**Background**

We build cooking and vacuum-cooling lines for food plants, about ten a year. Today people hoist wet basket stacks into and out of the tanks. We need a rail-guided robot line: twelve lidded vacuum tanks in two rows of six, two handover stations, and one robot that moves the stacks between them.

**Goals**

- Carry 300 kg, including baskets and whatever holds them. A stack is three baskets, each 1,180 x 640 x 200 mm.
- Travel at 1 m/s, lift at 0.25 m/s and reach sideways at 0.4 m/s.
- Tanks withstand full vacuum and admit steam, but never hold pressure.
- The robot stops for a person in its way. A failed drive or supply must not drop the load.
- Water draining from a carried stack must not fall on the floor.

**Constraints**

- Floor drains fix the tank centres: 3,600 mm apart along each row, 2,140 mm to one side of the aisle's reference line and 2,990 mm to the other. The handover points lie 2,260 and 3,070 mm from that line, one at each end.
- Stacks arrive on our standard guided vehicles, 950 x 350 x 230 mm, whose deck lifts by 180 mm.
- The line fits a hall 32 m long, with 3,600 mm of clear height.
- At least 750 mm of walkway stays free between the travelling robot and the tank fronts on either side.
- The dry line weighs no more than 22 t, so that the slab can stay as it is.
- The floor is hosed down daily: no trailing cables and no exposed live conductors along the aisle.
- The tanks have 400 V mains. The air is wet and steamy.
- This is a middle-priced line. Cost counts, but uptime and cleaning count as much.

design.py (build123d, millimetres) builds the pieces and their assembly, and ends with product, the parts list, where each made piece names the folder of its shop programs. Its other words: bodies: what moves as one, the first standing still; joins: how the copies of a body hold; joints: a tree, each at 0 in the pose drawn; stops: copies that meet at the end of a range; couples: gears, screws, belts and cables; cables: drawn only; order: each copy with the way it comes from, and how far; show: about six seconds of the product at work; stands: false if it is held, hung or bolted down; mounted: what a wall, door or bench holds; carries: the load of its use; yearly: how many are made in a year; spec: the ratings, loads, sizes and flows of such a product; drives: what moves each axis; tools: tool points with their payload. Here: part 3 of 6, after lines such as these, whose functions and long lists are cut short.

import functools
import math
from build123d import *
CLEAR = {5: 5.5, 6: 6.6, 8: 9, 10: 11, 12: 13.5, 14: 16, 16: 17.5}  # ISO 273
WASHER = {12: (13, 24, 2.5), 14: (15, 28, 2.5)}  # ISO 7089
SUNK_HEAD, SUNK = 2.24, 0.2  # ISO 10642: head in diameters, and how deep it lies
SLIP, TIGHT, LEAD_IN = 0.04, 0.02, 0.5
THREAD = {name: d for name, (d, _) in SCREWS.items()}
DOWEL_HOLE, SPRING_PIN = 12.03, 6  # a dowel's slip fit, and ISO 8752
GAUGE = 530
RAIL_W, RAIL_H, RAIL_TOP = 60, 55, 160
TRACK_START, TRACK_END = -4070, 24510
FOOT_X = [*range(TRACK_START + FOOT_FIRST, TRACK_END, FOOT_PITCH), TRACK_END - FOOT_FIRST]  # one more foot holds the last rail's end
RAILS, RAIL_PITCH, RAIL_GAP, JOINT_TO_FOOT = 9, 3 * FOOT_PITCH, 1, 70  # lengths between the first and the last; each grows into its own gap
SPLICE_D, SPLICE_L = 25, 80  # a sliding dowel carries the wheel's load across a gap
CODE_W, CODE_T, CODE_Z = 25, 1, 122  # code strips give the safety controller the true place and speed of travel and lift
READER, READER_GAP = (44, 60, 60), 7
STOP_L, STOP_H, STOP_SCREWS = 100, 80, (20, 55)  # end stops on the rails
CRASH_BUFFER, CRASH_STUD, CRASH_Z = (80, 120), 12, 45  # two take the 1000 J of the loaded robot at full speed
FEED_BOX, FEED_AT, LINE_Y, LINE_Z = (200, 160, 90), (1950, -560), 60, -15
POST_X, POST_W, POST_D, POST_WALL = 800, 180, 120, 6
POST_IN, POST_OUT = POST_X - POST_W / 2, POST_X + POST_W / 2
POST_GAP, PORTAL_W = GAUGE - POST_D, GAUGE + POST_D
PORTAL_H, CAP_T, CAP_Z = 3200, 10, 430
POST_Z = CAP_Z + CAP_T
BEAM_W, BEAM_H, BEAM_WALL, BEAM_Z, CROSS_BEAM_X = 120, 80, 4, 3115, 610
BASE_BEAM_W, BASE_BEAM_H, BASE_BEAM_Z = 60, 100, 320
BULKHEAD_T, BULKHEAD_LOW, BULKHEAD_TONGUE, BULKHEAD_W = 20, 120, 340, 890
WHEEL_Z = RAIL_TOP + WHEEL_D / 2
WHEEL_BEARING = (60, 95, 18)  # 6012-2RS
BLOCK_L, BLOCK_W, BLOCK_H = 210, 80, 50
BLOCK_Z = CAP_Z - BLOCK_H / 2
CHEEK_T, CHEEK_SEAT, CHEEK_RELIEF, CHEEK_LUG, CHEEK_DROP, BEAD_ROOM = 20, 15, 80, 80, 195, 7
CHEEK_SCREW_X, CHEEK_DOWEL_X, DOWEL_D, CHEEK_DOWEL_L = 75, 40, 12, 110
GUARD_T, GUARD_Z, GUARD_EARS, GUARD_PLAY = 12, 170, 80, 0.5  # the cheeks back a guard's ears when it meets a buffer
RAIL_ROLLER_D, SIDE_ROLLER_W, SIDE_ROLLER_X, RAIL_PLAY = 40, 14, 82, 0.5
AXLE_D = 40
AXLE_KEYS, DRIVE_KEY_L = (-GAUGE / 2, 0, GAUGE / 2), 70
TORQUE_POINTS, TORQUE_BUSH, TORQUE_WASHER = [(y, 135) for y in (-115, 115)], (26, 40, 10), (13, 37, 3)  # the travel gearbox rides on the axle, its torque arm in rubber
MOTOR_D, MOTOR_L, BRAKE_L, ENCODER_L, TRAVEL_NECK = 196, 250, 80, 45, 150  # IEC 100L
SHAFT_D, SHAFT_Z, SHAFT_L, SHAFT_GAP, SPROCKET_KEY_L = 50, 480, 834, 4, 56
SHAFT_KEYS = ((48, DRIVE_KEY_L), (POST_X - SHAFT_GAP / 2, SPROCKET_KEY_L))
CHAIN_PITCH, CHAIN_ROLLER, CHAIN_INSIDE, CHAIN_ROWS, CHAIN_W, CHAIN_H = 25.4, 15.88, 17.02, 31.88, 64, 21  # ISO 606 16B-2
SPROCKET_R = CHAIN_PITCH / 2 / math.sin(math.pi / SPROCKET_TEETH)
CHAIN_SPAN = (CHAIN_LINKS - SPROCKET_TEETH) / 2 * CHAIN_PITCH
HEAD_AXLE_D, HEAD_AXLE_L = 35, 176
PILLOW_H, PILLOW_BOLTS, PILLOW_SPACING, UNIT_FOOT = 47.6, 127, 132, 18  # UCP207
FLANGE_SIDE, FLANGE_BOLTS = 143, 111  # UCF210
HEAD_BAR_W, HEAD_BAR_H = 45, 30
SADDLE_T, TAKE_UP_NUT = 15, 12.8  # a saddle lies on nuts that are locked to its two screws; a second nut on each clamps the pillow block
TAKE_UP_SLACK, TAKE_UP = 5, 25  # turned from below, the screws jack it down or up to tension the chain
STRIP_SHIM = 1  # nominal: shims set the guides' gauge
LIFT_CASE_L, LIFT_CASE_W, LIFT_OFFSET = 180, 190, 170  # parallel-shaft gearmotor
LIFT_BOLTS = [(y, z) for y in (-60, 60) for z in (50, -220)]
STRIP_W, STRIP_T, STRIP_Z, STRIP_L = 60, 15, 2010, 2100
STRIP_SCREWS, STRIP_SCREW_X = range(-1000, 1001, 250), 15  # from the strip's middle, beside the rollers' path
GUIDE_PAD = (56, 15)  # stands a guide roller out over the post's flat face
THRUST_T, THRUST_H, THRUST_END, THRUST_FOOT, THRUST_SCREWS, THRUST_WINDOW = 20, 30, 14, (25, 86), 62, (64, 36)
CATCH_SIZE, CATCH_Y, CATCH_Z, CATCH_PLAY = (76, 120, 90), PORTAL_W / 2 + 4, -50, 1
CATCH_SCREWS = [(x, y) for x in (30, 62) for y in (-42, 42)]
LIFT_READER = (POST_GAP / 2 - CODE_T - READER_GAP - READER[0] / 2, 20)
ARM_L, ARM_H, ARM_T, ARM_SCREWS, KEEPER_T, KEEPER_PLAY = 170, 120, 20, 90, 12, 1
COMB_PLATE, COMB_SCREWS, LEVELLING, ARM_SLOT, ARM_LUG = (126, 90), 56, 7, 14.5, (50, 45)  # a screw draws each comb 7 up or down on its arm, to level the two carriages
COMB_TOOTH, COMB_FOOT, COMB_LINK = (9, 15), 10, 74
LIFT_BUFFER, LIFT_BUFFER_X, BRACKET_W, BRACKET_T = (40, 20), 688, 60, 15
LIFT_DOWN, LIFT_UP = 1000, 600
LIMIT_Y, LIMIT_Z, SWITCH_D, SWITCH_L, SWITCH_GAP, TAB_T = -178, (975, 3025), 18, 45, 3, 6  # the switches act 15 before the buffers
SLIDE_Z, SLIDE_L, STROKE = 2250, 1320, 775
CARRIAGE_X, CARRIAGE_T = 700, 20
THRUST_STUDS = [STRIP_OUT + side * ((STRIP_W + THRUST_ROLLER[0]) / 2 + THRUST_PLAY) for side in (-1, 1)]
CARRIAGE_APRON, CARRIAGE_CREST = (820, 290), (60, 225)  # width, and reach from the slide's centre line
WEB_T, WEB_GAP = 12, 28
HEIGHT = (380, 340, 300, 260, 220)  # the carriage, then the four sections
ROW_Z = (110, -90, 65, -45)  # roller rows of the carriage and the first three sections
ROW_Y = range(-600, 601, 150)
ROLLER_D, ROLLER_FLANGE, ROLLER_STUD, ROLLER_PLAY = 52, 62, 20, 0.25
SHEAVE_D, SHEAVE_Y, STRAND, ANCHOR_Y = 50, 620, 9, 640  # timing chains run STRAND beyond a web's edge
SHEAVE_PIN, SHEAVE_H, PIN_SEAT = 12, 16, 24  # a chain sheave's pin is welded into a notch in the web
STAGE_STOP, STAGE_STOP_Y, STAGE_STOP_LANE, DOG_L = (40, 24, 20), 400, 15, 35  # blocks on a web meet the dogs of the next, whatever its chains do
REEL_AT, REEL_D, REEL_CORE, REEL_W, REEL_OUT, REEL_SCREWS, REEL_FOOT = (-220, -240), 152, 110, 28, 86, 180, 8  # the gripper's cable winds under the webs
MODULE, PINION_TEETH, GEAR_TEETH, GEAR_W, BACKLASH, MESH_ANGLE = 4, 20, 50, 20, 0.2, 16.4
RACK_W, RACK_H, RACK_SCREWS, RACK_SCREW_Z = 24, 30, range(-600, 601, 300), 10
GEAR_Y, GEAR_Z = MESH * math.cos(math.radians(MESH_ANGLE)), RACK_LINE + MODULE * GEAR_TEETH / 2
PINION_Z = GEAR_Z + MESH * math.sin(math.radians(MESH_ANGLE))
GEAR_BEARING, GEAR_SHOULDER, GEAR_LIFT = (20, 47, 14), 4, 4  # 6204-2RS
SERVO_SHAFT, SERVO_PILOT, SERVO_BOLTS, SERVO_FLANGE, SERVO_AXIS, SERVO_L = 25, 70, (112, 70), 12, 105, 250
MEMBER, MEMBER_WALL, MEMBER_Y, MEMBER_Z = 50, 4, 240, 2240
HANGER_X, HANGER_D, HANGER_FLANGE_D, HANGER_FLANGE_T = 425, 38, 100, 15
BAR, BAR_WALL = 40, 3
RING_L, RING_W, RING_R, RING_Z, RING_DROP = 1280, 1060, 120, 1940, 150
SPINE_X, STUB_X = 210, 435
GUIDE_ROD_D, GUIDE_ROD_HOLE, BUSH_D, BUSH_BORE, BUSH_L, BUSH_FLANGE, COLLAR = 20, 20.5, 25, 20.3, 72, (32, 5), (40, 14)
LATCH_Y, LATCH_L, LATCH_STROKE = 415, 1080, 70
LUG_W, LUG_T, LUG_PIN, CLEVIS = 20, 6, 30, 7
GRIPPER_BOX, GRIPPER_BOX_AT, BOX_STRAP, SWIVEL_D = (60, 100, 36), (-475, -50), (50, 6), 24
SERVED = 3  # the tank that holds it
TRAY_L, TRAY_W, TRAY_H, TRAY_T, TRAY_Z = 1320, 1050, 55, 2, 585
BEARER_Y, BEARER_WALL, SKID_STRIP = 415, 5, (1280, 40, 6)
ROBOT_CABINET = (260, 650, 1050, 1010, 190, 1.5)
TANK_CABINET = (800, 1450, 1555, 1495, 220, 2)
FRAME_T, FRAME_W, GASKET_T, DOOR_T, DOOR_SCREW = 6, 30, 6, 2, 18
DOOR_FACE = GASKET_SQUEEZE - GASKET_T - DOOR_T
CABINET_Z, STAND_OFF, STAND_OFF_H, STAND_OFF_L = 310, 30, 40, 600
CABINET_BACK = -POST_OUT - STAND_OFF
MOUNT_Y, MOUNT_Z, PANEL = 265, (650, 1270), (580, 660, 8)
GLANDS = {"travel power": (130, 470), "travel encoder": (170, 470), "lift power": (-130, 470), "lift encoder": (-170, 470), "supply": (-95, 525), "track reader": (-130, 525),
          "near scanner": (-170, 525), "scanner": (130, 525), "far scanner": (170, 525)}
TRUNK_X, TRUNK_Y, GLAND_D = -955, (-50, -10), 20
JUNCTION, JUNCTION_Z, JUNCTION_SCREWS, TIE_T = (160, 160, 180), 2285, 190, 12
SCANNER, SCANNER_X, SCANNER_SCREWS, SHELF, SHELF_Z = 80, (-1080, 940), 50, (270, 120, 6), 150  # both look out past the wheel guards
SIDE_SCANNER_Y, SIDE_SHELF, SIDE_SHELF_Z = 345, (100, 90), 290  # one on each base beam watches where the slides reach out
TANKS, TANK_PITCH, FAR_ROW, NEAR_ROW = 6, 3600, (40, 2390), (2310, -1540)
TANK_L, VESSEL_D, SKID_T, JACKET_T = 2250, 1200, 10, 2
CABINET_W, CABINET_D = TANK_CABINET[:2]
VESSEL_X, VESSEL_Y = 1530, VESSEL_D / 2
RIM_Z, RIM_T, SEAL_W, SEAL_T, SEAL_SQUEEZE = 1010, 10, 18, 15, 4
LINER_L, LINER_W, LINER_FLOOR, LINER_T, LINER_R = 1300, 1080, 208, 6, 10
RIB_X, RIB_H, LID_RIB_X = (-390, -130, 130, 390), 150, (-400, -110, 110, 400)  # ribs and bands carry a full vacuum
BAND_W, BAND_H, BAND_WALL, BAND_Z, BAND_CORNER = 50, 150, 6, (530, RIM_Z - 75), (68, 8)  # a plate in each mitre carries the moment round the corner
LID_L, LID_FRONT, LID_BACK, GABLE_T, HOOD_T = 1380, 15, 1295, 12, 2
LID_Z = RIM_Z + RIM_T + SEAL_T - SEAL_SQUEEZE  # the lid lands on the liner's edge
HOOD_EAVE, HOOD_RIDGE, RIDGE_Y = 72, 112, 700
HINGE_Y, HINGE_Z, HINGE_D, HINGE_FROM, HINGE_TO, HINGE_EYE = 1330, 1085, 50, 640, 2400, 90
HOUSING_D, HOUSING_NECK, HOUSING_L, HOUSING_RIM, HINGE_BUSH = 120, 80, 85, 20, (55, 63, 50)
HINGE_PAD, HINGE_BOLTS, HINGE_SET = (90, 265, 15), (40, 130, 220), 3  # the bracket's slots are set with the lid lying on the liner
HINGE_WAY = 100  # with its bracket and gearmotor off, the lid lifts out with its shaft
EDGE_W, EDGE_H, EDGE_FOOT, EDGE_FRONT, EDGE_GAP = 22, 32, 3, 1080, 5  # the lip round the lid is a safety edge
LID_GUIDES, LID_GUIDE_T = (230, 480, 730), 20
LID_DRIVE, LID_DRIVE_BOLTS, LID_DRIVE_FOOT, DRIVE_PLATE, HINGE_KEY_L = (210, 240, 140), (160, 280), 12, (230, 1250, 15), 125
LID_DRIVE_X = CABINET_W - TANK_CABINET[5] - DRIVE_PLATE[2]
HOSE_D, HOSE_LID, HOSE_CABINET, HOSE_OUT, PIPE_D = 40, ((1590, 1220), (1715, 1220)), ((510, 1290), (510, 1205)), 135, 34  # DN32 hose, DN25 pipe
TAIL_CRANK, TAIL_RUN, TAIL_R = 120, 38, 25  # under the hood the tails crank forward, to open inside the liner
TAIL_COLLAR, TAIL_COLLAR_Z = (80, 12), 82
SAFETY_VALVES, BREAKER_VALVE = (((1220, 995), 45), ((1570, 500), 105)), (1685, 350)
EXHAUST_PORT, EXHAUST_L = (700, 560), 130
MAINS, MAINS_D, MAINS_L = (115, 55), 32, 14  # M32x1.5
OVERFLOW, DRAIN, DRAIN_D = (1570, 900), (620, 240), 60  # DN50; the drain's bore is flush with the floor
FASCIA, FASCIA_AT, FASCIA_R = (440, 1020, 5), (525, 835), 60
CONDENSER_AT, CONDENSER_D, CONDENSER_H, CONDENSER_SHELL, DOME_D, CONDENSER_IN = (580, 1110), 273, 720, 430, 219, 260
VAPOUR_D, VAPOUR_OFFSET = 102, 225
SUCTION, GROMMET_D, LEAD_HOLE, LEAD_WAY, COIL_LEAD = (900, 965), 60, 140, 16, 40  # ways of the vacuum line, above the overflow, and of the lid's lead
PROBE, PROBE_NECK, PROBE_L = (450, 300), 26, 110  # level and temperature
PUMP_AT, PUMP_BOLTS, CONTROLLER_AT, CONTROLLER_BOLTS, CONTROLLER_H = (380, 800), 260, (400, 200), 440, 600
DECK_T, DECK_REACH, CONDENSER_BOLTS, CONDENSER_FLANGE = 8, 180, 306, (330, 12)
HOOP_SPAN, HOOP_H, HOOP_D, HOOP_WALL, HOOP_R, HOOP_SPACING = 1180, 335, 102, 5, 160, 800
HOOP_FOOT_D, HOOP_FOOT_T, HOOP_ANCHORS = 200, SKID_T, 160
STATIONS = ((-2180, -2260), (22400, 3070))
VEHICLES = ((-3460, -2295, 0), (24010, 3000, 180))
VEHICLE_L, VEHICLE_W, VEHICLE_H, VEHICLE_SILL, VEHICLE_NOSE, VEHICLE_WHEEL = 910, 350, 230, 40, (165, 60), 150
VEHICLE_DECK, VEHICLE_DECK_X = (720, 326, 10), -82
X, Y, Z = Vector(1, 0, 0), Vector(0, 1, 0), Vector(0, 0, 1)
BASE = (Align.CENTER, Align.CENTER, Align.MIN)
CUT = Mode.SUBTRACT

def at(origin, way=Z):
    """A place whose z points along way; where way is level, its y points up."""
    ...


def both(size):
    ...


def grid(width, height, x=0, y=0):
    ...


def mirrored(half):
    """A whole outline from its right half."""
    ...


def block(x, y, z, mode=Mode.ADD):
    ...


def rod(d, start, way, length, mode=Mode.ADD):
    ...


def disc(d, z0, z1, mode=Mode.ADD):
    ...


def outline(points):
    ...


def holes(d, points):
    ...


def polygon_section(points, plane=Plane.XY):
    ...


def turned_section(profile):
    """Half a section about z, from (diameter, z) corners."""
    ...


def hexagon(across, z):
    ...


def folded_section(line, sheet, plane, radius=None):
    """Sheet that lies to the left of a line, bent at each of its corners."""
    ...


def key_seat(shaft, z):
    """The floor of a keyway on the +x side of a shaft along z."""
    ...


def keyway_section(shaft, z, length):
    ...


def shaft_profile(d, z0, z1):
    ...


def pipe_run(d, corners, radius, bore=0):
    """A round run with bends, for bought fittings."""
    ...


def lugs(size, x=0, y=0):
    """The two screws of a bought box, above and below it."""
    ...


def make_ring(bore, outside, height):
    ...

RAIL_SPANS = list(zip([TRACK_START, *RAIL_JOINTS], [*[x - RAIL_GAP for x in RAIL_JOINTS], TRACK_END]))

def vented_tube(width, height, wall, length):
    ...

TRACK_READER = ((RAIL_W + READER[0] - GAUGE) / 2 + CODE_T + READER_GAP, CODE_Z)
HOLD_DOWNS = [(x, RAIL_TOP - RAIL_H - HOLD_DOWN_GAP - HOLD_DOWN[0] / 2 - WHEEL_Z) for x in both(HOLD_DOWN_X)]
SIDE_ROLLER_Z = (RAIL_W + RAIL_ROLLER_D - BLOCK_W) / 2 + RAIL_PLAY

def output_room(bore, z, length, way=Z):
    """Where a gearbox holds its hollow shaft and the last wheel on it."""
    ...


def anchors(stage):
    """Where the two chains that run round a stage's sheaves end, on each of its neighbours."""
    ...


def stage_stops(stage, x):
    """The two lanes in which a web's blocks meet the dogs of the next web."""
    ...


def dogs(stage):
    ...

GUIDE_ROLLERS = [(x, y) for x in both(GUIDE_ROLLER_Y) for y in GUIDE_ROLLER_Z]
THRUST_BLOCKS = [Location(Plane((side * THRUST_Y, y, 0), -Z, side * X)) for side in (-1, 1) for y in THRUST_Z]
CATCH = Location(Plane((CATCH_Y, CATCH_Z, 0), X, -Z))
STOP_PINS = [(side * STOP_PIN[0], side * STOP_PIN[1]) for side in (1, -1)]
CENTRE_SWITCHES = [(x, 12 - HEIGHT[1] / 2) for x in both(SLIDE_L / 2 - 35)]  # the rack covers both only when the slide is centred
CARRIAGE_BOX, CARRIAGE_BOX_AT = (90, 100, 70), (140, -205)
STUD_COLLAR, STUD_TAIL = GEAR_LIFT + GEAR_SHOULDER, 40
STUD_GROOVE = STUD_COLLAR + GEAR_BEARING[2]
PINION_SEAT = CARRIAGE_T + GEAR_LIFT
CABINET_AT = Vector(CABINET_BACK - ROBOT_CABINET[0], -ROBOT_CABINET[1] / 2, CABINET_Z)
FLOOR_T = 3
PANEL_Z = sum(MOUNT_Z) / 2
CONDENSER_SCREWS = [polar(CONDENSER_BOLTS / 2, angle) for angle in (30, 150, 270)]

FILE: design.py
def make_exhaust_stub():
    return make_ring(DRAIN_D - 2 * JACKET_T, DRAIN_D, EXHAUST_L + 30)


SUCTION_L = VESSEL_X - LINER_L / 2 - CABINET_W + 45


def make_suction_nipple():
    """From the liner through the top band into the cabinet."""
    with BuildPart() as nipple:
        revolve(turned_section([(25, 0), (PIPE_D, 0), (PIPE_D, SUCTION_L - 30), (32, SUCTION_L - 30), (32, SUCTION_L), (25, SUCTION_L)]))
    return nipple.part


def make_level_probe():
    with BuildPart() as probe:
        disc(SWITCH_D, -LINER_T - 2, 0)
        disc(PROBE_NECK, 0, PROBE_L)
        extrude(hexagon(27, PROBE_L - 8), -14)
    return probe.part


def make_mains_inlet():
    with BuildPart() as inlet:
        disc(MAINS_D, -MAINS_L, 0)
        disc(PIPE_D + 16, 0, 22)
        disc(MAINS_D, 6, 22, CUT)
    return inlet.part


def make_grommet(bore, hole):
    sheet = TANK_CABINET[5]
    with BuildPart() as grommet:
        revolve(turned_section([(bore, -sheet - 6), (hole - 2, -sheet - 6), (1.06 * hole, -sheet), (hole, -sheet), (hole, 0), (hole + 10, 0), (hole + 10, 4), (bore, 4)]))
    return grommet.part


def make_hose_nipple():
    with BuildPart() as nipple:
        revolve(turned_section([(25, -14), (PIPE_D, -14), (PIPE_D, 0), (PIPE_D + 26, 0), (PIPE_D + 26, 6), (32, 6), (32, 36), (25, 36)]))
    return nipple.part


def make_hose_tail():
    top = TAIL_COLLAR_Z + TAIL_COLLAR[1]
    with BuildPart() as tail:
        add(pipe_run(PIPE_D, [(0, -TAIL_CRANK, -LINER_T), (0, -TAIL_CRANK, TAIL_RUN), (0, 0, TAIL_RUN), (0, 0, top + 4)], TAIL_R, 25))
        revolve(turned_section([(25, top + 4), (32, top + 4), (32, top + 36), (25, top + 36)]))
    return tail.part


def make_tail_collar():
    return make_ring(PIPE_D + 0.2, *TAIL_COLLAR)


NOZZLE_WAYS, NOZZLE_OUT, NOZZLE_Z, NOZZLE_TOP = (-X, -Y), 215, 370, 610


def make_condenser():
    """Stands by its flange on the roof, screwed from below; the vapour pipe comes down behind it, and two water nozzles rise beside the dome."""
    with BuildPart() as column:
        disc(DOME_D, CONDENSER_SHELL, CONDENSER_H)
        fillet(column.edges().sort_by(Axis.Z)[-1], 60)
        disc(CONDENSER_D, -CONDENSER_IN, CONDENSER_SHELL)
        disc(CONDENSER_FLANGE[0], 0, CONDENSER_FLANGE[1])
        for x, y in CONDENSER_SCREWS:
            rod(THREAD["Condenser screw"], (x, y, 0), Z, CONDENSER_FLANGE[1], CUT)
        disc(CONDENSER_D + 24, CONDENSER_SHELL - 16, CONDENSER_SHELL)
        with BuildSketch(Plane.XY.offset(CONDENSER_SHELL)), PolarLocations(CONDENSER_D / 2 - 4, 8, 22.5):  # the collar's bolts
            RegularPolygon(9, 6, major_radius=False)
        extrude(amount=8)
        add(pipe_run(VAPOUR_D, [(0, VAPOUR_OFFSET, -60), (0, VAPOUR_OFFSET, NOZZLE_TOP - 10), (0, 0, NOZZLE_TOP - 10)], 90))
        rod(VAPOUR_D + 30, (0, VAPOUR_OFFSET, 0), Z, 6)
        for way in NOZZLE_WAYS:
            add(pipe_run(48, [Z * NOZZLE_Z + way * 100, Z * NOZZLE_Z + way * NOZZLE_OUT, Z * NOZZLE_TOP + way * NOZZLE_OUT], 55))
            rod(125, Z * NOZZLE_TOP + way * NOZZLE_OUT, Z, 14)
            rod(20, Z * (NOZZLE_Z + 65) + way * NOZZLE_OUT, way, 65)  # drain cock
            rod(40, Z * (NOZZLE_TOP - 30) + way * NOZZLE_OUT, Z, 44, CUT)
    return column.part


def make_valve_handle():
    with BuildPart() as handle:
        disc(14, 0, 26)
        extrude(hexagon(44, 26), 16)
    return handle.part


def make_vacuum_pump():
    with BuildPart() as pump:
        block(both(PUMP_BOLTS / 2 + 20), both(220), (0, 11.5))
        block(both(70), (-160, 200), (11, 80))
        rod(MOTOR_D, (0, -280, 150), Y, 340)
        rod(220, (0, 60, 150), Y, 170)
        for x in both(55):
            rod(DRAIN_D, (x, 180, 150), Z, 150)
        rod(120, (-55, 180, 215), Z, 85)  # separator
        for x in both(PUMP_BOLTS / 2):
            rod(CLEAR[8], (x, 0, 0), Z, 12, CUT)
    return pump.part


def make_floor_unit(bolts, depth, height):
    """A bought box with a foot for two screws."""
    with BuildPart() as box:
        block(both(bolts / 2 - 20), both(depth / 2), (0, height))
        block(both(bolts / 2 + 15), both(depth / 2 - 20), (0, 11.5))
        for x in both(bolts / 2):
            rod(CLEAR[8], (x, 0, 0), Z, 12, CUT)
    return box.part


def make_jacket():
    length = TANK_L - CABINET_W
    with BuildPart() as jacket:
        extrude(folded_section([(0, 0), (length, 0), (length, VESSEL_D)], JACKET_T, Plane.XY), RIM_Z - SKID_T)
        rod(DRAIN_D + 1, (length, DRAIN[0], DRAIN[1] - SKID_T), -X, 5, CUT)
    return jacket.part


def make_jacket_back():
    with BuildPart() as back:
        with BuildSketch():
            Rectangle(TANK_L - CABINET_W - JACKET_T, RIM_Z - SKID_T, align=Align.MIN)
            holes(PIPE_D + 0.2, [(OVERFLOW[0] - CABINET_W, OVERFLOW[1] - SKID_T)])
        extrude(amount=JACKET_T)
    return back.part


LINER_OUT, LINER_END = LINER_W / 2 + LINER_T, LINER_L / 2 + LINER_T


def make_liner():
    depth = LID_Z - LINER_FLOOR
    with BuildPart() as liner:
        extrude(folded_section([(-LINER_OUT, depth), (-LINER_OUT, 0), (LINER_OUT, 0), (LINER_OUT, depth)], LINER_T, Plane.YZ, LINER_R), LINER_L / 2, both=True)
        rod(PIPE_D + 0.2, (OVERFLOW[0] - VESSEL_X, LINER_OUT, OVERFLOW[1] - LINER_FLOOR), -Y, LINER_T, CUT)
    return liner.part


def liner_end(*nozzles):
    """Closes the liner and stands on the skid; y is the height over the floor."""
    with BuildPart() as end:
        with BuildSketch():
            outline(mirrored([(LINER_W / 2 - 150, LINER_FLOOR - 60), (LINER_W / 2 - 90, SKID_T), (LINER_OUT, SKID_T), (LINER_OUT, LID_Z)]))
            for d, (y, z) in nozzles:
                holes(d, [(y - VESSEL_Y, z)])
        extrude(amount=LINER_T)
    return end.part


def make_drain_end():
    return liner_end((DRAIN_D + 0.4, DRAIN))


def make_suction_end():
    return liner_end((PIPE_D + 0.2, SUCTION), (SWITCH_D, PROBE))


def make_liner_rib():
    with BuildPart() as rib:
        extrude(polygon_section(mirrored([(LINER_W / 2 - 150, LINER_FLOOR - RIB_H), (LINER_W / 2 - 90, SKID_T), (LINER_OUT, SKID_T), (LINER_OUT, LINER_FLOOR)])), LINER_T)
    return rib.part


def band(half, pipe=None):
    """One side of a mitred frame round the liner; +x points outward, and pipe is the (y, z) at which one passes through."""
    with BuildPart() as side:
        add(vented_tube(BAND_W, BAND_H, BAND_WALL, 2 * (half + BAND_W)))
        for end in (-1, 1):
            split(bisect_by=Plane((-BAND_W / 2, 0, end * half), z_dir=(1, 0, -end)).offset(BAND_CORNER[1] / 2))
        if pipe:
            rod(PIPE_D + 1, (-BAND_W / 2, *pipe), X, BAND_W, CUT)
    return side.part


def make_long_band():
    return band(LINER_END)


def make_short_band():
    return band(LINER_OUT)


def make_overflow_band():
    return band(LINER_END, (OVERFLOW[1] - BAND_Z[1], OVERFLOW[0] - VESSEL_X))


def make_suction_band():
    return band(LINER_OUT, (SUCTION[1] - BAND_Z[1], SUCTION[0] - VESSEL_Y))


def make_band_corner():
    with BuildPart() as plate:
        block((0, BAND_CORNER[0]), both(BAND_H / 2), both(BAND_CORNER[1] / 2))
    return plate.part


def make_rim():
    with BuildPart() as rim:
        with BuildSketch():
            with Locations(((CABINET_W + TANK_L) / 2 - VESSEL_X, 0)):
                Rectangle(TANK_L - CABINET_W, VESSEL_D)
            Rectangle(2 * LINER_END + 0.2, 2 * LINER_OUT + 0.2, mode=CUT)  # the liner's walls are drawn out against it for welding
        extrude(amount=RIM_T)
    return rim.part


def make_lid_seal():
    with BuildPart() as seal:
        with BuildSketch():
            RectangleRounded(2 * (LINER_END + BEAD_ROOM + SEAL_W), 2 * (LINER_OUT + BEAD_ROOM + SEAL_W), 10 + SEAL_W)
            RectangleRounded(2 * (LINER_END + BEAD_ROOM), 2 * (LINER_OUT + BEAD_ROOM), 10, mode=CUT)
        extrude(amount=SEAL_T)
    return seal.part


def make_safety_edge():
    """A flat frame outside the seal, with a switching bulb before the lid and at each of its ends: whatever lies across the rim is pressed onto it."""
    end, front = LID_L / 2 + EDGE_GAP, LID_FRONT - VESSEL_Y - EDGE_GAP
    with BuildPart() as edge:
        block(both(EDGE_FRONT / 2), (front - EDGE_W, front), (0, EDGE_H))
        for side in (-1, 1):
            block((side * end, side * (end + EDGE_W)), both(VESSEL_Y - 40), (0, EDGE_H))
        fillet(edge.edges().group_by(Axis.Z)[-1].filter_by(lambda line: line.length > EDGE_H), EDGE_W / 2 - 1)
        with BuildSketch():
            Rectangle(2 * (end + EDGE_W), VESSEL_D - 4)
            Rectangle(LID_L, -2 * front - 20, mode=CUT)
        extrude(amount=EDGE_FOOT)
    return edge.part


LID_FITTINGS = [(x - VESSEL_X, y) for x, y in (*HOSE_LID, *(p for p, _ in SAFETY_VALVES), BREAKER_VALVE)]
HOOD_LINE = [(LID_BACK, 0), (LID_BACK, HOOD_EAVE), (RIDGE_Y, HOOD_RIDGE), (LID_FRONT, HOOD_EAVE), (LID_FRONT, 0)]

def make_lid_plate():
    with BuildPart() as plate:
        block(both(LID_L / 2), (LID_FRONT, LID_BACK), (0, LINER_T))
        with Locations(*[(x, y - TAIL_CRANK) for x, y in LID_FITTINGS[:2]], *LID_FITTINGS[2:]):
            Hole(PIPE_D / 2 + 0.1)
    return plate.part


def on_hood(x, y):
    slope = (HOOD_RIDGE - HOOD_EAVE) / (RIDGE_Y - (LID_FRONT if y < RIDGE_Y else LID_BACK))
    return at((x, y, HOOD_RIDGE + slope * (y - RIDGE_Y)), (0, -slope, 1))


HOOD_GROMMET = on_hood(BREAKER_VALVE[0] + COIL_LEAD - VESSEL_X, BREAKER_VALVE[1])


def make_lid_hood():
    with BuildPart() as hood:
        extrude(folded_section(HOOD_LINE, HOOD_T, Plane.YZ), LID_L / 2 - GABLE_T, both=True)
        with Locations(*[on_hood(*fitting) for fitting in LID_FITTINGS]):
            Cylinder(PIPE_D / 2 + 1, 10, mode=CUT)
        with Locations(HOOD_GROMMET):
            Cylinder(LEAD_WAY / 2, 10, mode=CUT)
    return hood.part


def make_lid_rib():
    with BuildPart() as rib:
        with BuildSketch():
            outline([(LID_BACK - 10, 0), (LID_BACK - 10, HOOD_EAVE - 3), (RIDGE_Y, HOOD_RIDGE - 4), (LID_FRONT + 10, HOOD_EAVE - 3), (LID_FRONT + 10, 0)])
            holes(LEAD_WAY, [(HINGE_Y - LEAD_HOLE / 2, HINGE_Z - LID_Z - LINER_T)])
        extrude(amount=GABLE_T)
    return rib.part


def make_lid_gable():
    """Closes the hood, and is the hinge's arm."""
    eye = (HINGE_Y, HINGE_Z - LID_Z - LINER_T)
    with BuildPart() as gable:
        with BuildSketch():
            outline([(HINGE_Y, eye[1] - HINGE_EYE / 2), (HINGE_Y, eye[1] + HINGE_EYE / 2), (LID_BACK - 60, HOOD_EAVE + 5), *HOOD_LINE[2:], HOOD_LINE[0]])
            with Locations(eye):
                Circle(HINGE_EYE / 2)
            holes(HINGE_D + 0.2, [eye])
            holes(LEAD_WAY, [(HINGE_Y - LEAD_HOLE / 2, eye[1])])  # vent, and way for the valve's lead
        extrude(amount=GABLE_T)
    return gable.part


def make_lid_guide():
    """Reaches from the gable over the safety edge and down past the rim, with a lead-in that centres the lid."""
    rim = TANK_L - VESSEL_X - LID_L / 2 + 2
    with BuildPart() as guide:
        extrude(polygon_section([(0, 25), (rim, 25), (rim, -30), (rim + 25, -90), (rim + 40, -90), (rim + 45, 35), (rim + 20, 65), (0, 65)]), LID_GUIDE_T)
    return guide.part


HOUSING_X = TANK_L + HINGE_PAD[2] + GABLE_T
HINGE_PIN = HOUSING_X + HOUSING_L + 7  # a cross pin keeps the bush in
HINGE_L, HINGE_KEY = HINGE_TO - HINGE_FROM, LID_DRIVE_X - LID_DRIVE[2] / 2 - HINGE_FROM


def make_hinge_shaft():
    with BuildPart() as shaft:
        revolve(turned_section(shaft_profile(HINGE_D, 0, HINGE_L)))
        extrude(keyway_section(HINGE_D, HINGE_KEY, HINGE_KEY_L), HINGE_D, mode=CUT)
        rod(SPRING_PIN, (-HINGE_D / 2, 0, HINGE_PIN - HINGE_FROM), X, HINGE_D, CUT)
    return shaft.part


RIM_CORNER = (VESSEL_D - HINGE_Y, RIM_Z + RIM_T - HINGE_Z)
BRACKET_BOLTS = [(RIM_CORNER[0] - HINGE_PAD[0] / 2, RIM_CORNER[1] - down) for down in HINGE_BOLTS]


def make_hinge_pad():
    with BuildPart() as pad:
        with BuildSketch():
            with Locations(RIM_CORNER):
                Rectangle(*HINGE_PAD[:2], align=Align.MAX)
            holes(THREAD["Hinge bracket screw"], BRACKET_BOLTS)
        extrude(amount=HINGE_PAD[2])
    return pad.part


def make_hinge_bracket():
    (x, y), (width, height, _) = RIM_CORNER, HINGE_PAD
    with BuildPart() as bracket:
        with BuildSketch():
            outline([(x - width, y), (x - width, y - height), (x, y - height), (45, -40), (-45, 40), RIM_CORNER])
            Circle(HOUSING_D / 2 + 8)
            holes(HINGE_D + 10, [(0, 0)])
            with Locations(*BRACKET_BOLTS):
                SlotCenterToCenter(2 * HINGE_SET, CLEAR[THREAD["Hinge bracket screw"]], 90, mode=CUT)
        extrude(amount=GABLE_T)
    return bracket.part


HOUSING_PROFILE = [(HINGE_BUSH[0], 0), (HOUSING_NECK, 0), (HOUSING_NECK, HOUSING_L - HOUSING_RIM), (HOUSING_D, HOUSING_L - HOUSING_RIM), (HOUSING_D, HOUSING_L - 1),
                   (HOUSING_D - 2, HOUSING_L), (HINGE_BUSH[0] + 2, HOUSING_L), (HINGE_BUSH[0], HOUSING_L - 1)]


def make_hinge_housing():
    with BuildPart() as housing:
        revolve(turned_section(HOUSING_PROFILE))
    return housing.part


def make_hinge_bush():
    outside, flange, length = HINGE_BUSH
    with BuildPart() as bush:
        disc(outside + 2 * TIGHT, 2 - length, 0)
        disc(flange, 0, 2)
        disc(HINGE_D + 0.06, -length, 2, CUT)
    return bush.part


def make_drive_plate():
    with BuildPart() as plate:
        with BuildSketch():
            with Locations((0, SKID_T - HINGE_Z)):
                Rectangle(*DRIVE_PLATE[:2], align=(Align.CENTER, Align.MIN))
            holes(HINGE_WAY, [(0, 0)])
            holes(THREAD["Lid gearmotor screw"], grid(*LID_DRIVE_BOLTS))
        extrude(amount=DRIVE_PLATE[2])
    return plate.part


def make_lid_gearmotor():
    with BuildPart() as case:
        Box(*LID_DRIVE, align=BASE)
        chamfer(case.edges().filter_by(Axis.Z), 20)
        Box(LID_DRIVE[0], LID_DRIVE_BOLTS[1] + 36, LID_DRIVE_FOOT, align=BASE)
        rod(130, (LID_DRIVE[0] / 2, -30, 72), X, 280)  # motor, brake and encoder
        output_room(HINGE_D, LID_DRIVE[2] / 2, LID_DRIVE[2])
        for x, y in grid(*LID_DRIVE_BOLTS):
            rod(CLEAR[12], (x, y, 0), Z, LID_DRIVE_FOOT, CUT)
    return case.part


def make_safety_valve():
    with BuildPart() as valve:
        add(pipe_run(PIPE_D, [(0, 0, -LINER_T), (0, 0, 170), (115, 0, 170), (115, 0, 240)], 35))
        disc(95, 108, 120)
        with Locations((115, 0, 0)):
            disc(52, 215, 300)
            disc(28, 300, 345)
    return valve.part


def make_vacuum_breaker():
    with BuildPart() as valve:
        disc(PIPE_D, -LINER_T, 110)
        disc(70, 104, 150)
        add(pipe_run(28, [(0, 0, 128), (0, 100, 128), (0, 100, 330), (0, 200, 330), (0, 200, 150)], 45))  # swan-neck air inlet
    return valve.part


def make_breaker_coil():
    with BuildPart() as coil:
        revolve(turned_section([(0, 150), (70, 150), (88, 160), (88, 215), (44, 235), (44, 275), (0, 275)]))
    return coil.part


def make_drain_valve():
    inside = TANK_L - VESSEL_X - LINER_L / 2
    with BuildPart() as valve:
        revolve(turned_section([(52, -inside), (DRAIN_D, -inside), (DRAIN_D, 0), (90, 0), (90, 60), (150, 60), (150, 76), (DRAIN_D, 76), (DRAIN_D, 120), (52, 120)]))
        rod(24, (0, 35, 35), Y, 110)
        rod(18, (0, 130, 35), Z, 95)
    return valve.part


# ---------------------------------------------------------------- handover stations

def make_hoop():
    with BuildPart() as hoop:
        with BuildLine(Plane.XZ) as path:
            FilletPolyline(*mirrored([(HOOP_SPAN / 2, 0), (HOOP_SPAN / 2, HOOP_H - HOOP_FOOT_T)]), radius=HOOP_R)
        with BuildSketch(Plane((HOOP_SPAN / 2, 0, 0))):
            Circle(HOOP_D / 2)
            Circle(HOOP_D / 2 - HOOP_WALL, mode=CUT)
        sweep(path=path.line)
    return hoop.part


def make_hoop_foot():
    with BuildPart() as foot:
        disc(HOOP_FOOT_D, 0, HOOP_FOOT_T)
        Hole(HOOP_D / 4)
        with PolarLocations(HOOP_ANCHORS / 2, 4, 45):
            Hole(CLEAR[12] / 2)
    return foot.part


NOSE = Pos(VEHICLE_L / 2 - VEHICLE_NOSE[0], 0, VEHICLE_H) * Rot(0, math.degrees(math.atan2(VEHICLE_NOSE[1], VEHICLE_NOSE[0])), 0)
VEHICLE_TRACK = VEHICLE_W / 2 - 50


def make_vehicle_body():
    end = VEHICLE_L / 2
    with BuildPart() as body:
        extrude(polygon_section([(-end, VEHICLE_SILL), (end, VEHICLE_SILL), (end, VEHICLE_H - VEHICLE_NOSE[1]), (end - VEHICLE_NOSE[0], VEHICLE_H), (-end, VEHICLE_H)], Plane.XZ),
                VEHICLE_W / 2, both=True)
        chamfer(body.edges().filter_by(Axis.Z), 12)
        for side in (-1, 1):  # wheel arches
            extrude(polygon_section(mirrored([(175, VEHICLE_SILL), (125, VEHICLE_WHEEL + 5)]), Plane.XZ.offset(side * VEHICLE_TRACK)), side * 60, mode=CUT)
        with Locations((VEHICLE_DECK_X, 0, VEHICLE_H - VEHICLE_DECK[2])):
            Box(VEHICLE_DECK[0] + 2, VEHICLE_DECK[1] + 2, VEHICLE_DECK[2], align=BASE, mode=CUT)
    return body.part


def make_vehicle_deck():
    with BuildPart() as deck:
        Box(*VEHICLE_DECK, align=BASE)
        rod(36, (240 - VEHICLE_DECK_X, 0, VEHICLE_DECK[2]), Z, 8)
    return deck.part


def make_vehicle_tyre():
    return make_ring(90, VEHICLE_WHEEL, 40)


def make_vehicle_hub():
    with BuildPart() as hub:
        disc(90, -5, 42)
    return hub.part


def make_vehicle_castor():
    with BuildPart() as castor:
        rod(VEHICLE_SILL - 4, (0, -12, VEHICLE_SILL / 2 - 2), Y, 24)
        block(both(12), both(16), (12, VEHICLE_SILL))
    return castor.part


def make_pad(width, height, thick):
    """A vehicle's bumper, display or lamp."""
    with BuildPart() as pad:
        with BuildSketch():
            RectangleRounded(width, height, min(width, height) / 5)
        extrude(amount=thick)
    return pad.part


# ---------------------------------------------------------------- where the copies lie

def on(frames, *places):
    """Each of the places in each of the frames."""
    return [frame * place for frame in frames for place in places]


def spots(points, z=0, way=Z):
    return [at((x, y, z), way) for x, y, *_ in points]


def bands(half, *sides):
    """Each side is the way out from the vessel's middle, and the lower or upper frame."""
    return on(UNITS, *[at(Vector(VESSEL_X, VESSEL_Y, BAND_Z[level]) + out * (half + BAND_W / 2), out.cross(Z)) for out, level in sides])


SIDES = [Location(), Rot(0, 0, 180)]  # the robot's right half is its left half turned round
RAIL_Y, RAIL_Z = both(GAUGE / 2), RAIL_TOP - RAIL_H
RAIL_FEET = [Pos(x, y) for x in FOOT_X for y in RAIL_Y]
RAIL_LENGTHS = [Pos(start, y, RAIL_Z) for start, _ in RAIL_SPANS for y in RAIL_Y]
TRACK_CODES = [at(((start + end) / 2, (RAIL_W - GAUGE) / 2, CODE_Z), Y) for start, end in RAIL_SPANS]
END_STOPS = [Pos(x, y, RAIL_TOP) * side for x, side in zip((TRACK_START, TRACK_END), SIDES) for y in RAIL_Y]
CORNERS = on(SIDES, *[Pos(-POST_X, y) for y in RAIL_Y])
WHEELS = on(CORNERS, at((0, 0, WHEEL_Z), Y))
INNER_CHEEKS, OUTER_CHEEKS = (on(SIDES, *[at((-POST_X, side * (GAUGE + out * BLOCK_W) / 2, WHEEL_Z), side * out * Y) for side in (-1, 1)]) for out in (-1, 1))
CHEEKS = INNER_CHEEKS + OUTER_CHEEKS
AXLE = at((-POST_X, 0, WHEEL_Z), Y)
TRAVEL_MOTOR = at((TRAVEL_NECK - POST_X, 0, WHEEL_Z), X)
TORQUE_SEATS = [at((BULKHEAD_T - POST_IN, y, WHEEL_Z + z), X) for y, z in TORQUE_POINTS]
LIFT_CASE = at((0, 0, SHAFT_Z), X)
LIFT_MOTOR = LIFT_CASE * Pos(0, -LIFT_OFFSET, LIFT_CASE_L / 2) * Rot(0, 0, 180)
SHAFTS = [LIFT_CASE * Rot(turn, 0, 0) * Pos(0, 0, SHAFT_GAP / 2) for turn in (180, 0)]
CHAINS = [at((x, 0, SHAFT_Z), X) for x in both(POST_X)]
HEADS = on(CHAINS, Pos(0, CHAIN_SPAN))
HEAD_AXLES = on(HEADS, Rot(0, 0, 180))
FLANGE_UNITS = on(SIDES, at((-POST_IN, 0, SHAFT_Z), -X))
PILLOW_BLOCKS = on(HEADS, *[Rot(0, turn, 0) * Pos(0, 0, -PILLOW_SPACING / 2) for turn in (0, 180)])
PILLOW_WASHERS = on(PILLOW_BLOCKS, *[at((x, UNIT_FOOT - PILLOW_H, 0), Y) for x in both(PILLOW_BOLTS / 2)])
SADDLES = [Pos(place.position - Z * (PILLOW_H + SADDLE_T)) for place in PILLOW_BLOCKS]
HEAD_BARS = on(SADDLES, Pos(0, 0, -TAKE_UP_NUT - TAKE_UP_SLACK - HEAD_BAR_H))
TAKE_UPS = spots([(0, y) for y in both(PILLOW_BOLTS / 2)], 0, -Z)
STRIPS = on(SIDES, *[Location(Plane((-POST_IN - STRIP_W / 2, side * (PORTAL_W / 2 + STRIP_SHIM), STRIP_Z), -X, side * Y)) for side in (-1, 1)])
STAGES = [on(SIDES, at((-CARRIAGE_X + bool(k) * (CARRIAGE_T - WEB_T) + k * (WEB_GAP + WEB_T), 0, SLIDE_Z), X)) for k in range(5)]
THICK = (CARRIAGE_T, *[WEB_T] * 4)
DRIVE_CARRIAGE = STAGES[0][0]
SHEAVES = [place for k in (1, 2, 3) for place in on(STAGES[k], *[at((side * SHEAVE_Y, side * HEIGHT[k] / 2, WEB_T / 2), side * Y) for side in (1, -1)])]
COMB_Z, COMB_Y = SHAFT_Z + COMB_LINK * CHAIN_PITCH, -SPROCKET_R - CHAIN_H / 2 - COMB_FOOT - ARM_T
COMB_PLATES = [at((x, COMB_Y, COMB_Z), Y) for x in both(POST_X)]
COMB_WASHERS = on(COMB_PLATES, *spots(grid(ARM_SCREWS, COMB_SCREWS), -ARM_T, -Z))
ARM_LUGS = [Pos(x, COMB_Y + ARM_T / 2, COMB_Z - ARM_H / 2 - ARM_T) for x in both(POST_X)]
THRUSTS = on(STAGES[0], *THRUST_BLOCKS)
LIFT_READERS = on(STAGES[0], at((*LIFT_READER, 0), -Z))
LIFT_CODE_L = LIFT_DOWN + LIFT_UP + 100
REEL = DRIVE_CARRIAGE * Pos(*REEL_AT, CARRIAGE_T)
KEEPERS = [at((x, CHAIN_H / 2 - SPROCKET_R, COMB_Z), Y) for x in both(POST_X)]
SERVO = DRIVE_CARRIAGE * Pos(0, PINION_Z)
GEAR_STUDS = on([DRIVE_CARRIAGE], *spots([(x, GEAR_Z) for x in both(GEAR_Y)], CARRIAGE_T))
GEAR_PHASE = math.degrees((math.pi * MODULE / 2 - GEAR_Y) / (MODULE * GEAR_TEETH / 2))
RACK = STAGES[1][0] * Pos(0, -HEIGHT[1] / 2, -RACK_W)
LOW_BUFFER_Z = SLIDE_Z - CARRIAGE_APRON[1] - LIFT_DOWN - LIFT_BUFFER[1]
HIGH_BUFFER_Z = BEAM_Z - BEAM_H / 2 - BRACKET_T
LIFT_BUFFERS = grid(2 * LIFT_BUFFER_X, GAUGE)
HANGERS = grid(2 * HANGER_X, 2 * MEMBER_Y)
HALVES = on(SIDES, Pos(0, 0, RING_Z))  # the gripper's far and near half
COLLARS = on(HALVES, *[at((x, LATCH_Y + BAR / 2 - BUSH_L, 0), -Y) for x in both(SPINE_X)])
ACTUATORS = on(HALVES, at((0, MEMBER_Y, BAR / 2 + LUG_PIN), X))
GRIPPER_PLUGS = Pos(*GRIPPER_BOX_AT, RING_Z + BOX_STRAP[1])
CABINET = Pos(CABINET_AT)
DOOR_PLANE = at((0, 0, 0), X)
MOUNTING_PLATE = at((CABINET_BACK - ROBOT_CABINET[5], 0, PANEL_Z), -X)
GLAND_SEATS = [*[at((CABINET_BACK, y, z), X) for y, z in GLANDS.values()], *[Pos(TRUNK_X, y, CABINET_Z + ROBOT_CABINET[2] + ROBOT_CABINET[5]) for y in TRUNK_Y]]
ROBOT_EARTH = Vector(CABINET_AT.X + 70, 90, CABINET_Z), Vector(CABINET_AT.X + DOOR_FACE + DOOR_T, 90, CABINET_Z + 70)  # on the floor and the door
JUNCTION_BOX = at((-POST_OUT - TIE_T, 0, JUNCTION_Z), -X)
SIDE_SCANNERS = on(SIDES, Pos(0, -SIDE_SCANNER_Y, SIDE_SHELF_Z) * Rot(0, 0, -90))
SCANNERS = [Pos(SCANNER_X[0], 0, CABINET_Z - FLOOR_T), at((SCANNER_X[1], 0, SHELF_Z + SHELF[2]), -Z), *SIDE_SCANNERS]
UNITS = [Pos(x + k * TANK_PITCH, y) * Rot(0, 0, turn) for (x, y), turn in ((FAR_ROW, 0), (NEAR_ROW, 180)) for k in range(TANKS)]
SERVICE = on(UNITS, Pos(0, 0, SKID_T))
FASCIAS = on(UNITS, at((FASCIA_AT[0], 0, FASCIA_AT[1]), -Y))
CONDENSERS = on(SERVICE, Pos(*CONDENSER_AT, TANK_CABINET[2] + TANK_CABINET[5]))
LIDS = on(UNITS, Pos(VESSEL_X, 0, LID_Z + LINER_T))
HINGES = on(UNITS, at((0, HINGE_Y, HINGE_Z), X))
LID_DRIVES = on(UNITS, at((LID_DRIVE_X, HINGE_Y, HINGE_Z), -X))
DRAINS = on(UNITS, at((TANK_L, *DRAIN), X))
CARRIER = UNITS[SERVED] * Pos(VESSEL_X, VESSEL_Y, LINER_FLOOR + LINER_T)
HOOPS = [Pos(x, y + v) for x, y in STATIONS for v in both(HOOP_SPACING / 2)]
CARS = [Pos(x, y) * Rot(0, 0, turn) for x, y, turn in VEHICLES]
CAR_WHEELS = on(CARS, *[at((0, side * (VEHICLE_TRACK + 5), VEHICLE_WHEEL / 2), side * Y) for side in (-1, 1)])

PLACES = {
    "First rail": RAIL_LENGTHS[:2],
    "Rail": RAIL_LENGTHS[2:-2],
    "Last rail": RAIL_LENGTHS[-2:],
    "Rail dowel": on(RAIL_LENGTHS[2:], at((-(RAIL_GAP + SPLICE_L) / 2, 0, RAIL_H / 2), X)),
    "First code strip": TRACK_CODES[:1],
    "Code strip": TRACK_CODES[1:-1],
    "Last code strip": TRACK_CODES[-1:],
    "Rail foot": RAIL_FEET,
    "End stop": END_STOPS,
    "End stop screw": on(END_STOPS, *spots([(x, 0) for x in STOP_SCREWS], STOP_H - SUNK)),
    "Feed box": [Pos(*FEED_AT)],
    "Left post": on(CORNERS[::2], Pos(0, 0, POST_Z)),
    "Right post": on(CORNERS[1::2], Pos(0, 0, POST_Z)),
    "Post cap": [*on(CORNERS, Pos(0, 0, CAP_Z)), *on(CORNERS, Pos(0, 0, PORTAL_H - CAP_T))],
    "Top beam": [at((0, y, BEAM_Z), X) for y in RAIL_Y],
    "Cross beam": [at((x, 0, BEAM_Z), Y) for x in both(CROSS_BEAM_X)],
    "Base beam": [at((0, y, BASE_BEAM_Z), X) for y in RAIL_Y],
    "Foot block": on(CORNERS, Pos(0, 0, BLOCK_Z)),
    "Wheel guard": [corner * at((side * BLOCK_L / 2, 0, GUARD_Z), side * X) for side in (1, -1) for corner in CORNERS],
    "End bulkhead": on(SIDES, at((-POST_IN, 0, 0), X)),
    "Cable bush": [*[at((-POST_IN, y, z), -X) for y, z in GLANDS.values()], at((POST_IN, *GLANDS["scanner"]), X)],
    "Middle bulkhead": [at((-LIFT_CASE_L / 2 - BULKHEAD_T, 0, 0), X)],
    "Tray bearer": [at((0, y, TRAY_Z - BAR / 2), X) for y in both(BEARER_Y)],
    "Head bar": HEAD_BARS,
    "Stand off": [at((-POST_OUT, 0, z), -X) for z in MOUNT_Z],
    "Post tie": on(SIDES, at((-POST_OUT, 0, JUNCTION_Z), -X)),
    "Buffer bracket": [*spots(LIFT_BUFFERS, LOW_BUFFER_Z - BRACKET_T), *spots(LIFT_BUFFERS, HIGH_BUFFER_Z)],
    "Switch tab": [at((-POST_IN - 20, LIMIT_Y, z), X) for z in LIMIT_Z],
    "Scanner shelf": [Pos(POST_IN, 0, SHELF_Z)],
    "Side shelf": SIDE_SCANNERS,
    "Inner cheek": INNER_CHEEKS,
    "Outer cheek": OUTER_CHEEKS,
    "Cheek dowel": on(CORNERS, *[at((x, -CHEEK_DOWEL_L / 2, BLOCK_Z), Y) for x in both(CHEEK_DOWEL_X)]),
    "Cheek screw": on(CHEEKS, *spots([(x, BLOCK_Z - WHEEL_Z) for x in both(CHEEK_SCREW_X)], CHEEK_T - SUNK)),
    "Wheel": WHEELS,
    "Wheel bearing inner ring": on(CHEEKS, Pos(0, 0, CHEEK_SEAT - WHEEL_BEARING[2])),
    "Wheel bearing outer ring": on(CHEEKS, Pos(0, 0, CHEEK_SEAT - WHEEL_BEARING[2])),
    "Hold-down roller": on(CHEEKS, *spots(HOLD_DOWNS, 0, -Z)),
    "Side roller": spots(grid(2 * (POST_X + SIDE_ROLLER_X), BLOCK_W + 2 * SIDE_ROLLER_Z, 0, RAIL_Y[0]), RAIL_TOP, -Z),
    "Travel buffer": on(END_STOPS, at((STOP_L, 0, CRASH_Z), X)),
    "Drive axle": [AXLE],
    "Axle key": [AXLE * Location(key_seat(AXLE_D, z)) for z in AXLE_KEYS],
    "Travel gearbox": [Pos(AXLE.position)],
    "Travel output": [AXLE],
    "Travel motor": [TRAVEL_MOTOR],
    "Travel brake": [TRAVEL_MOTOR * Pos(0, 0, MOTOR_L)],
    "Travel encoder": [TRAVEL_MOTOR * Pos(0, 0, MOTOR_L + BRAKE_L)],
    "Torque bush": [*on(TORQUE_SEATS, at((0, 0, -BULKHEAD_T), -Z)), *TORQUE_SEATS],
    "Torque washer": on(TORQUE_SEATS, Pos(0, 0, TORQUE_BUSH[2])),
    "Travel gearbox screw": on(TORQUE_SEATS, Pos(0, 0, TORQUE_BUSH[2] + TORQUE_WASHER[2])),
    "Track reader": [at((-LIFT_CASE_L / 2, *TRACK_READER), X)],
    "Track reader screw": [at((6 - LIFT_CASE_L / 2, *lug), X) for lug in lugs(READER, *TRACK_READER)],
    "Lift gearbox": [LIFT_CASE],
    "Lift output": [LIFT_CASE],
    "Lift motor": [LIFT_MOTOR],
    "Lift brake": [LIFT_MOTOR * Pos(0, 0, MOTOR_L)],
    "Lift encoder": [LIFT_MOTOR * Pos(0, 0, MOTOR_L + BRAKE_L)],
    "Lift gearbox screw": on([LIFT_CASE], *spots(LIFT_BOLTS, -LIFT_CASE_L / 2 - BULKHEAD_T, -Z)),
    "Lift shaft": SHAFTS,
    "Lift key": on(SHAFTS, Location(key_seat(SHAFT_D, SHAFT_KEYS[0][0]))),
    "Sprocket key": on(SHAFTS, Location(key_seat(SHAFT_D, SHAFT_KEYS[1][0]))),
    "Flange bearing": FLANGE_UNITS,
    "Flange bearing inner ring": on(FLANGE_UNITS, Pos(0, 0, 3)),
    "Flange bearing grub screw": on(FLANGE_UNITS, at((0, (SHAFT_D - SLIP) / 2 + 10, 45.6), Y)),
    "Flange bearing screw": on(FLANGE_UNITS, *spots(grid(FLANGE_BOLTS, FLANGE_BOLTS), UNIT_FOOT)),
    "Drive sprocket": CHAINS,
    "Head sprocket": HEAD_AXLES,
    "Sprocket set screw": [hub * at((-(d - SLIP) / 2 - 16, 0, 0), -X) for d, hubs in ((SHAFT_D, CHAINS), (HEAD_AXLE_D, HEAD_AXLES)) for hub in hubs],
    "Head axle": HEAD_AXLES,
    "Head key": on(HEAD_AXLES, Location(key_seat(HEAD_AXLE_D, 0))),
    "Pillow block": PILLOW_BLOCKS,
    "Pillow block inner ring": on(PILLOW_BLOCKS, Pos(0, 0, -17.5)),
    "Pillow block grub screw": on(PILLOW_BLOCKS, at((0, (HEAD_AXLE_D - SLIP) / 2 + 8, 18.4), Y)),
    "Pillow block screw": on(HEAD_BARS, *[place * Pos(0, 0, TAKE_UP) for place in TAKE_UPS]),
    "Head saddle": SADDLES,
    "Pillow block washer": PILLOW_WASHERS,
    "Take-up nut": [*on(SADDLES, *TAKE_UPS), *on(PILLOW_WASHERS, Pos(0, 0, WASHER[14][2]))],
    "Lift chain": CHAINS,
    "Strip shim": on(STRIPS, Pos(0, 0, -STRIP_SHIM)),
    "Guide strip": STRIPS,
    "Strip screw": on(STRIPS, *spots([(STRIP_SCREW_X, y) for y in STRIP_SCREWS], STRIP_T - SUNK)),
    "Lift code strip": on(SIDES, at((-CARRIAGE_X - 40, POST_GAP / 2, SLIDE_Z + LIFT_READER[1] + (LIFT_UP - LIFT_DOWN) / 2), -Y) * Rot(0, 0, 90)),
    "Lift buffer": [*spots(LIFT_BUFFERS, LOW_BUFFER_Z), *spots(LIFT_BUFFERS, HIGH_BUFFER_Z, -Z)],
    "Lift limit switch": [at((-CARRIAGE_X - SWITCH_GAP, LIMIT_Y, z), X) for z in LIMIT_Z],
    "Limit switch nut": [at((TAB_T - POST_IN - 20, LIMIT_Y, z), X) for z in LIMIT_Z],
    "Drive carriage": STAGES[0][:1],
    "Idle carriage": STAGES[0][1:],
    "Guide pad": on(STAGES[0], *spots(GUIDE_ROLLERS, 0, -Z)),
    "Guide roller": on(STAGES[0], *spots(GUIDE_ROLLERS, -GUIDE_PAD[1], -Z)),
    "Thrust block": THRUSTS,
    "Thrust roller": on(THRUSTS, *spots([(x, 0) for x in THRUST_STUDS], 0, -Z)),
    "Thrust block screw": on(THRUSTS, *[at((THRUST_FOOT[0], y, THRUST_T / 2), X) for y in both(THRUST_SCREWS / 2)]),
    "Fall catch": on(STAGES[0], CATCH),

    "Catch screw": on(on(STAGES[0], CATCH), *spots(CATCH_SCREWS, CATCH_SIZE[2])),
    "Lift reader": LIFT_READERS,
    "Lift reader screw": on(LIFT_READERS, *spots(lugs(READER), 6)),
    "Lift arm": [plate * Pos(0, 0, -ARM_T) * Rot(0, 0, turn) for plate, turn in zip(COMB_PLATES, (180, 0))],
    "Arm lug": ARM_LUGS,
    "Levelling screw": on(ARM_LUGS, at((0, 0, 0), -Z)),
    "Comb plate": COMB_PLATES,
    "Comb plate washer": COMB_WASHERS,
    "Comb plate screw": on(COMB_WASHERS, Pos(0, 0, WASHER[12][2])),
    "Chain comb": on(KEEPERS, Rot(0, 0, 90)),
    "Keeper spacer": on(KEEPERS, *spots([(x, 0) for x in both(ARM_SCREWS / 2)], -CHAIN_H - COMB_FOOT)),
    "Chain keeper": on(KEEPERS, Pos(0, 0, KEEPER_PLAY)),
    "Keeper screw": on(KEEPERS, *spots([(x, 0) for x in both(ARM_SCREWS / 2)], KEEPER_PLAY + KEEPER_T)),
    "Stop pin": on(STAGES[0], *spots(STOP_PINS)),
    "First web": STAGES[1],
    "Second web": STAGES[2],
    "Third web": STAGES[3],
    "Load web": STAGES[4],
    "Roller track": [place for k in range(4) for place in on(STAGES[k + 1], *[Pos(0, ROW_Z[k]) * Rot(0, 180, turn) * Pos(0, ROLLER_D / 2 + ROLLER_PLAY) for turn in (0, 180)])],
    "Slide roller": [place for k in range(4) for place in on(STAGES[k], *spots([(x, ROW_Z[k]) for x in ROW_Y], THICK[k]))],
    "Stage stop": [place for k in (1, 2, 3) for place in on(STAGES[k], *spots(stage_stops(k, STAGE_STOP_Y + STAGE_STOP[0] / 2), WEB_T))],
    "Stage dog": [place for k in (2, 3, 4) for place in on(STAGES[k], *spots(dogs(k), WEB_T))],
    "Chain sheave": SHEAVES,
    "Sheave pin": SHEAVES,
    "Sheave circlip": on(SHEAVES, Pos(0, 0, SHEAVE_H + 0.05)),
    "Outer anchor": [place for k in (0, 1, 2) for place in on(STAGES[k], *spots(anchors(k + 1), THICK[k]))],
    "Inner anchor": [place for k in (2, 3, 4) for place in on(STAGES[k], *spots(anchors(k - 1), 0, -Z))],
    "Rack": [RACK],
    "Rack screw": on([RACK], *spots([(x, RACK_SCREW_Z) for x in RACK_SCREWS], RACK_W + WEB_T - SUNK)),
    "Pinion": [SERVO * Pos(0, 0, PINION_SEAT)],
    "Pinion circlip": [SERVO * Pos(0, 0, PINION_SEAT + GEAR_W + 0.05)],
    "Rack gear": [stud * Pos(0, 0, GEAR_LIFT) * Rot(0, 0, phase - 90) for stud, phase in zip(GEAR_STUDS, both(GEAR_PHASE))],
    "Gear stud": GEAR_STUDS,
    "Gear stud nut": on(GEAR_STUDS, at((0, 0, -CARRIAGE_T), -Z)),
    "Gear bearing inner ring": on(GEAR_STUDS, Pos(0, 0, STUD_COLLAR)),
    "Gear bearing outer ring": on(GEAR_STUDS, Pos(0, 0, STUD_COLLAR)),
    "Gear circlip": on(GEAR_STUDS, Pos(0, 0, STUD_GROOVE + 0.05)),
    "Reach gearbox": [SERVO],
    "Reach servo": [SERVO],
    "Reach output": [SERVO],
    "Reach gearbox screw": on([SERVO], *spots(grid(*SERVO_BOLTS), -SERVO_FLANGE, -Z)),
    "Centre switch": on([DRIVE_CARRIAGE], *spots(CENTRE_SWITCHES, CARRIAGE_T)),
    "Centre switch nut": on([DRIVE_CARRIAGE], *spots(CENTRE_SWITCHES, 0, -Z)),
    "Carriage box": [DRIVE_CARRIAGE * at((*CARRIAGE_BOX_AT, 0), -Z)],
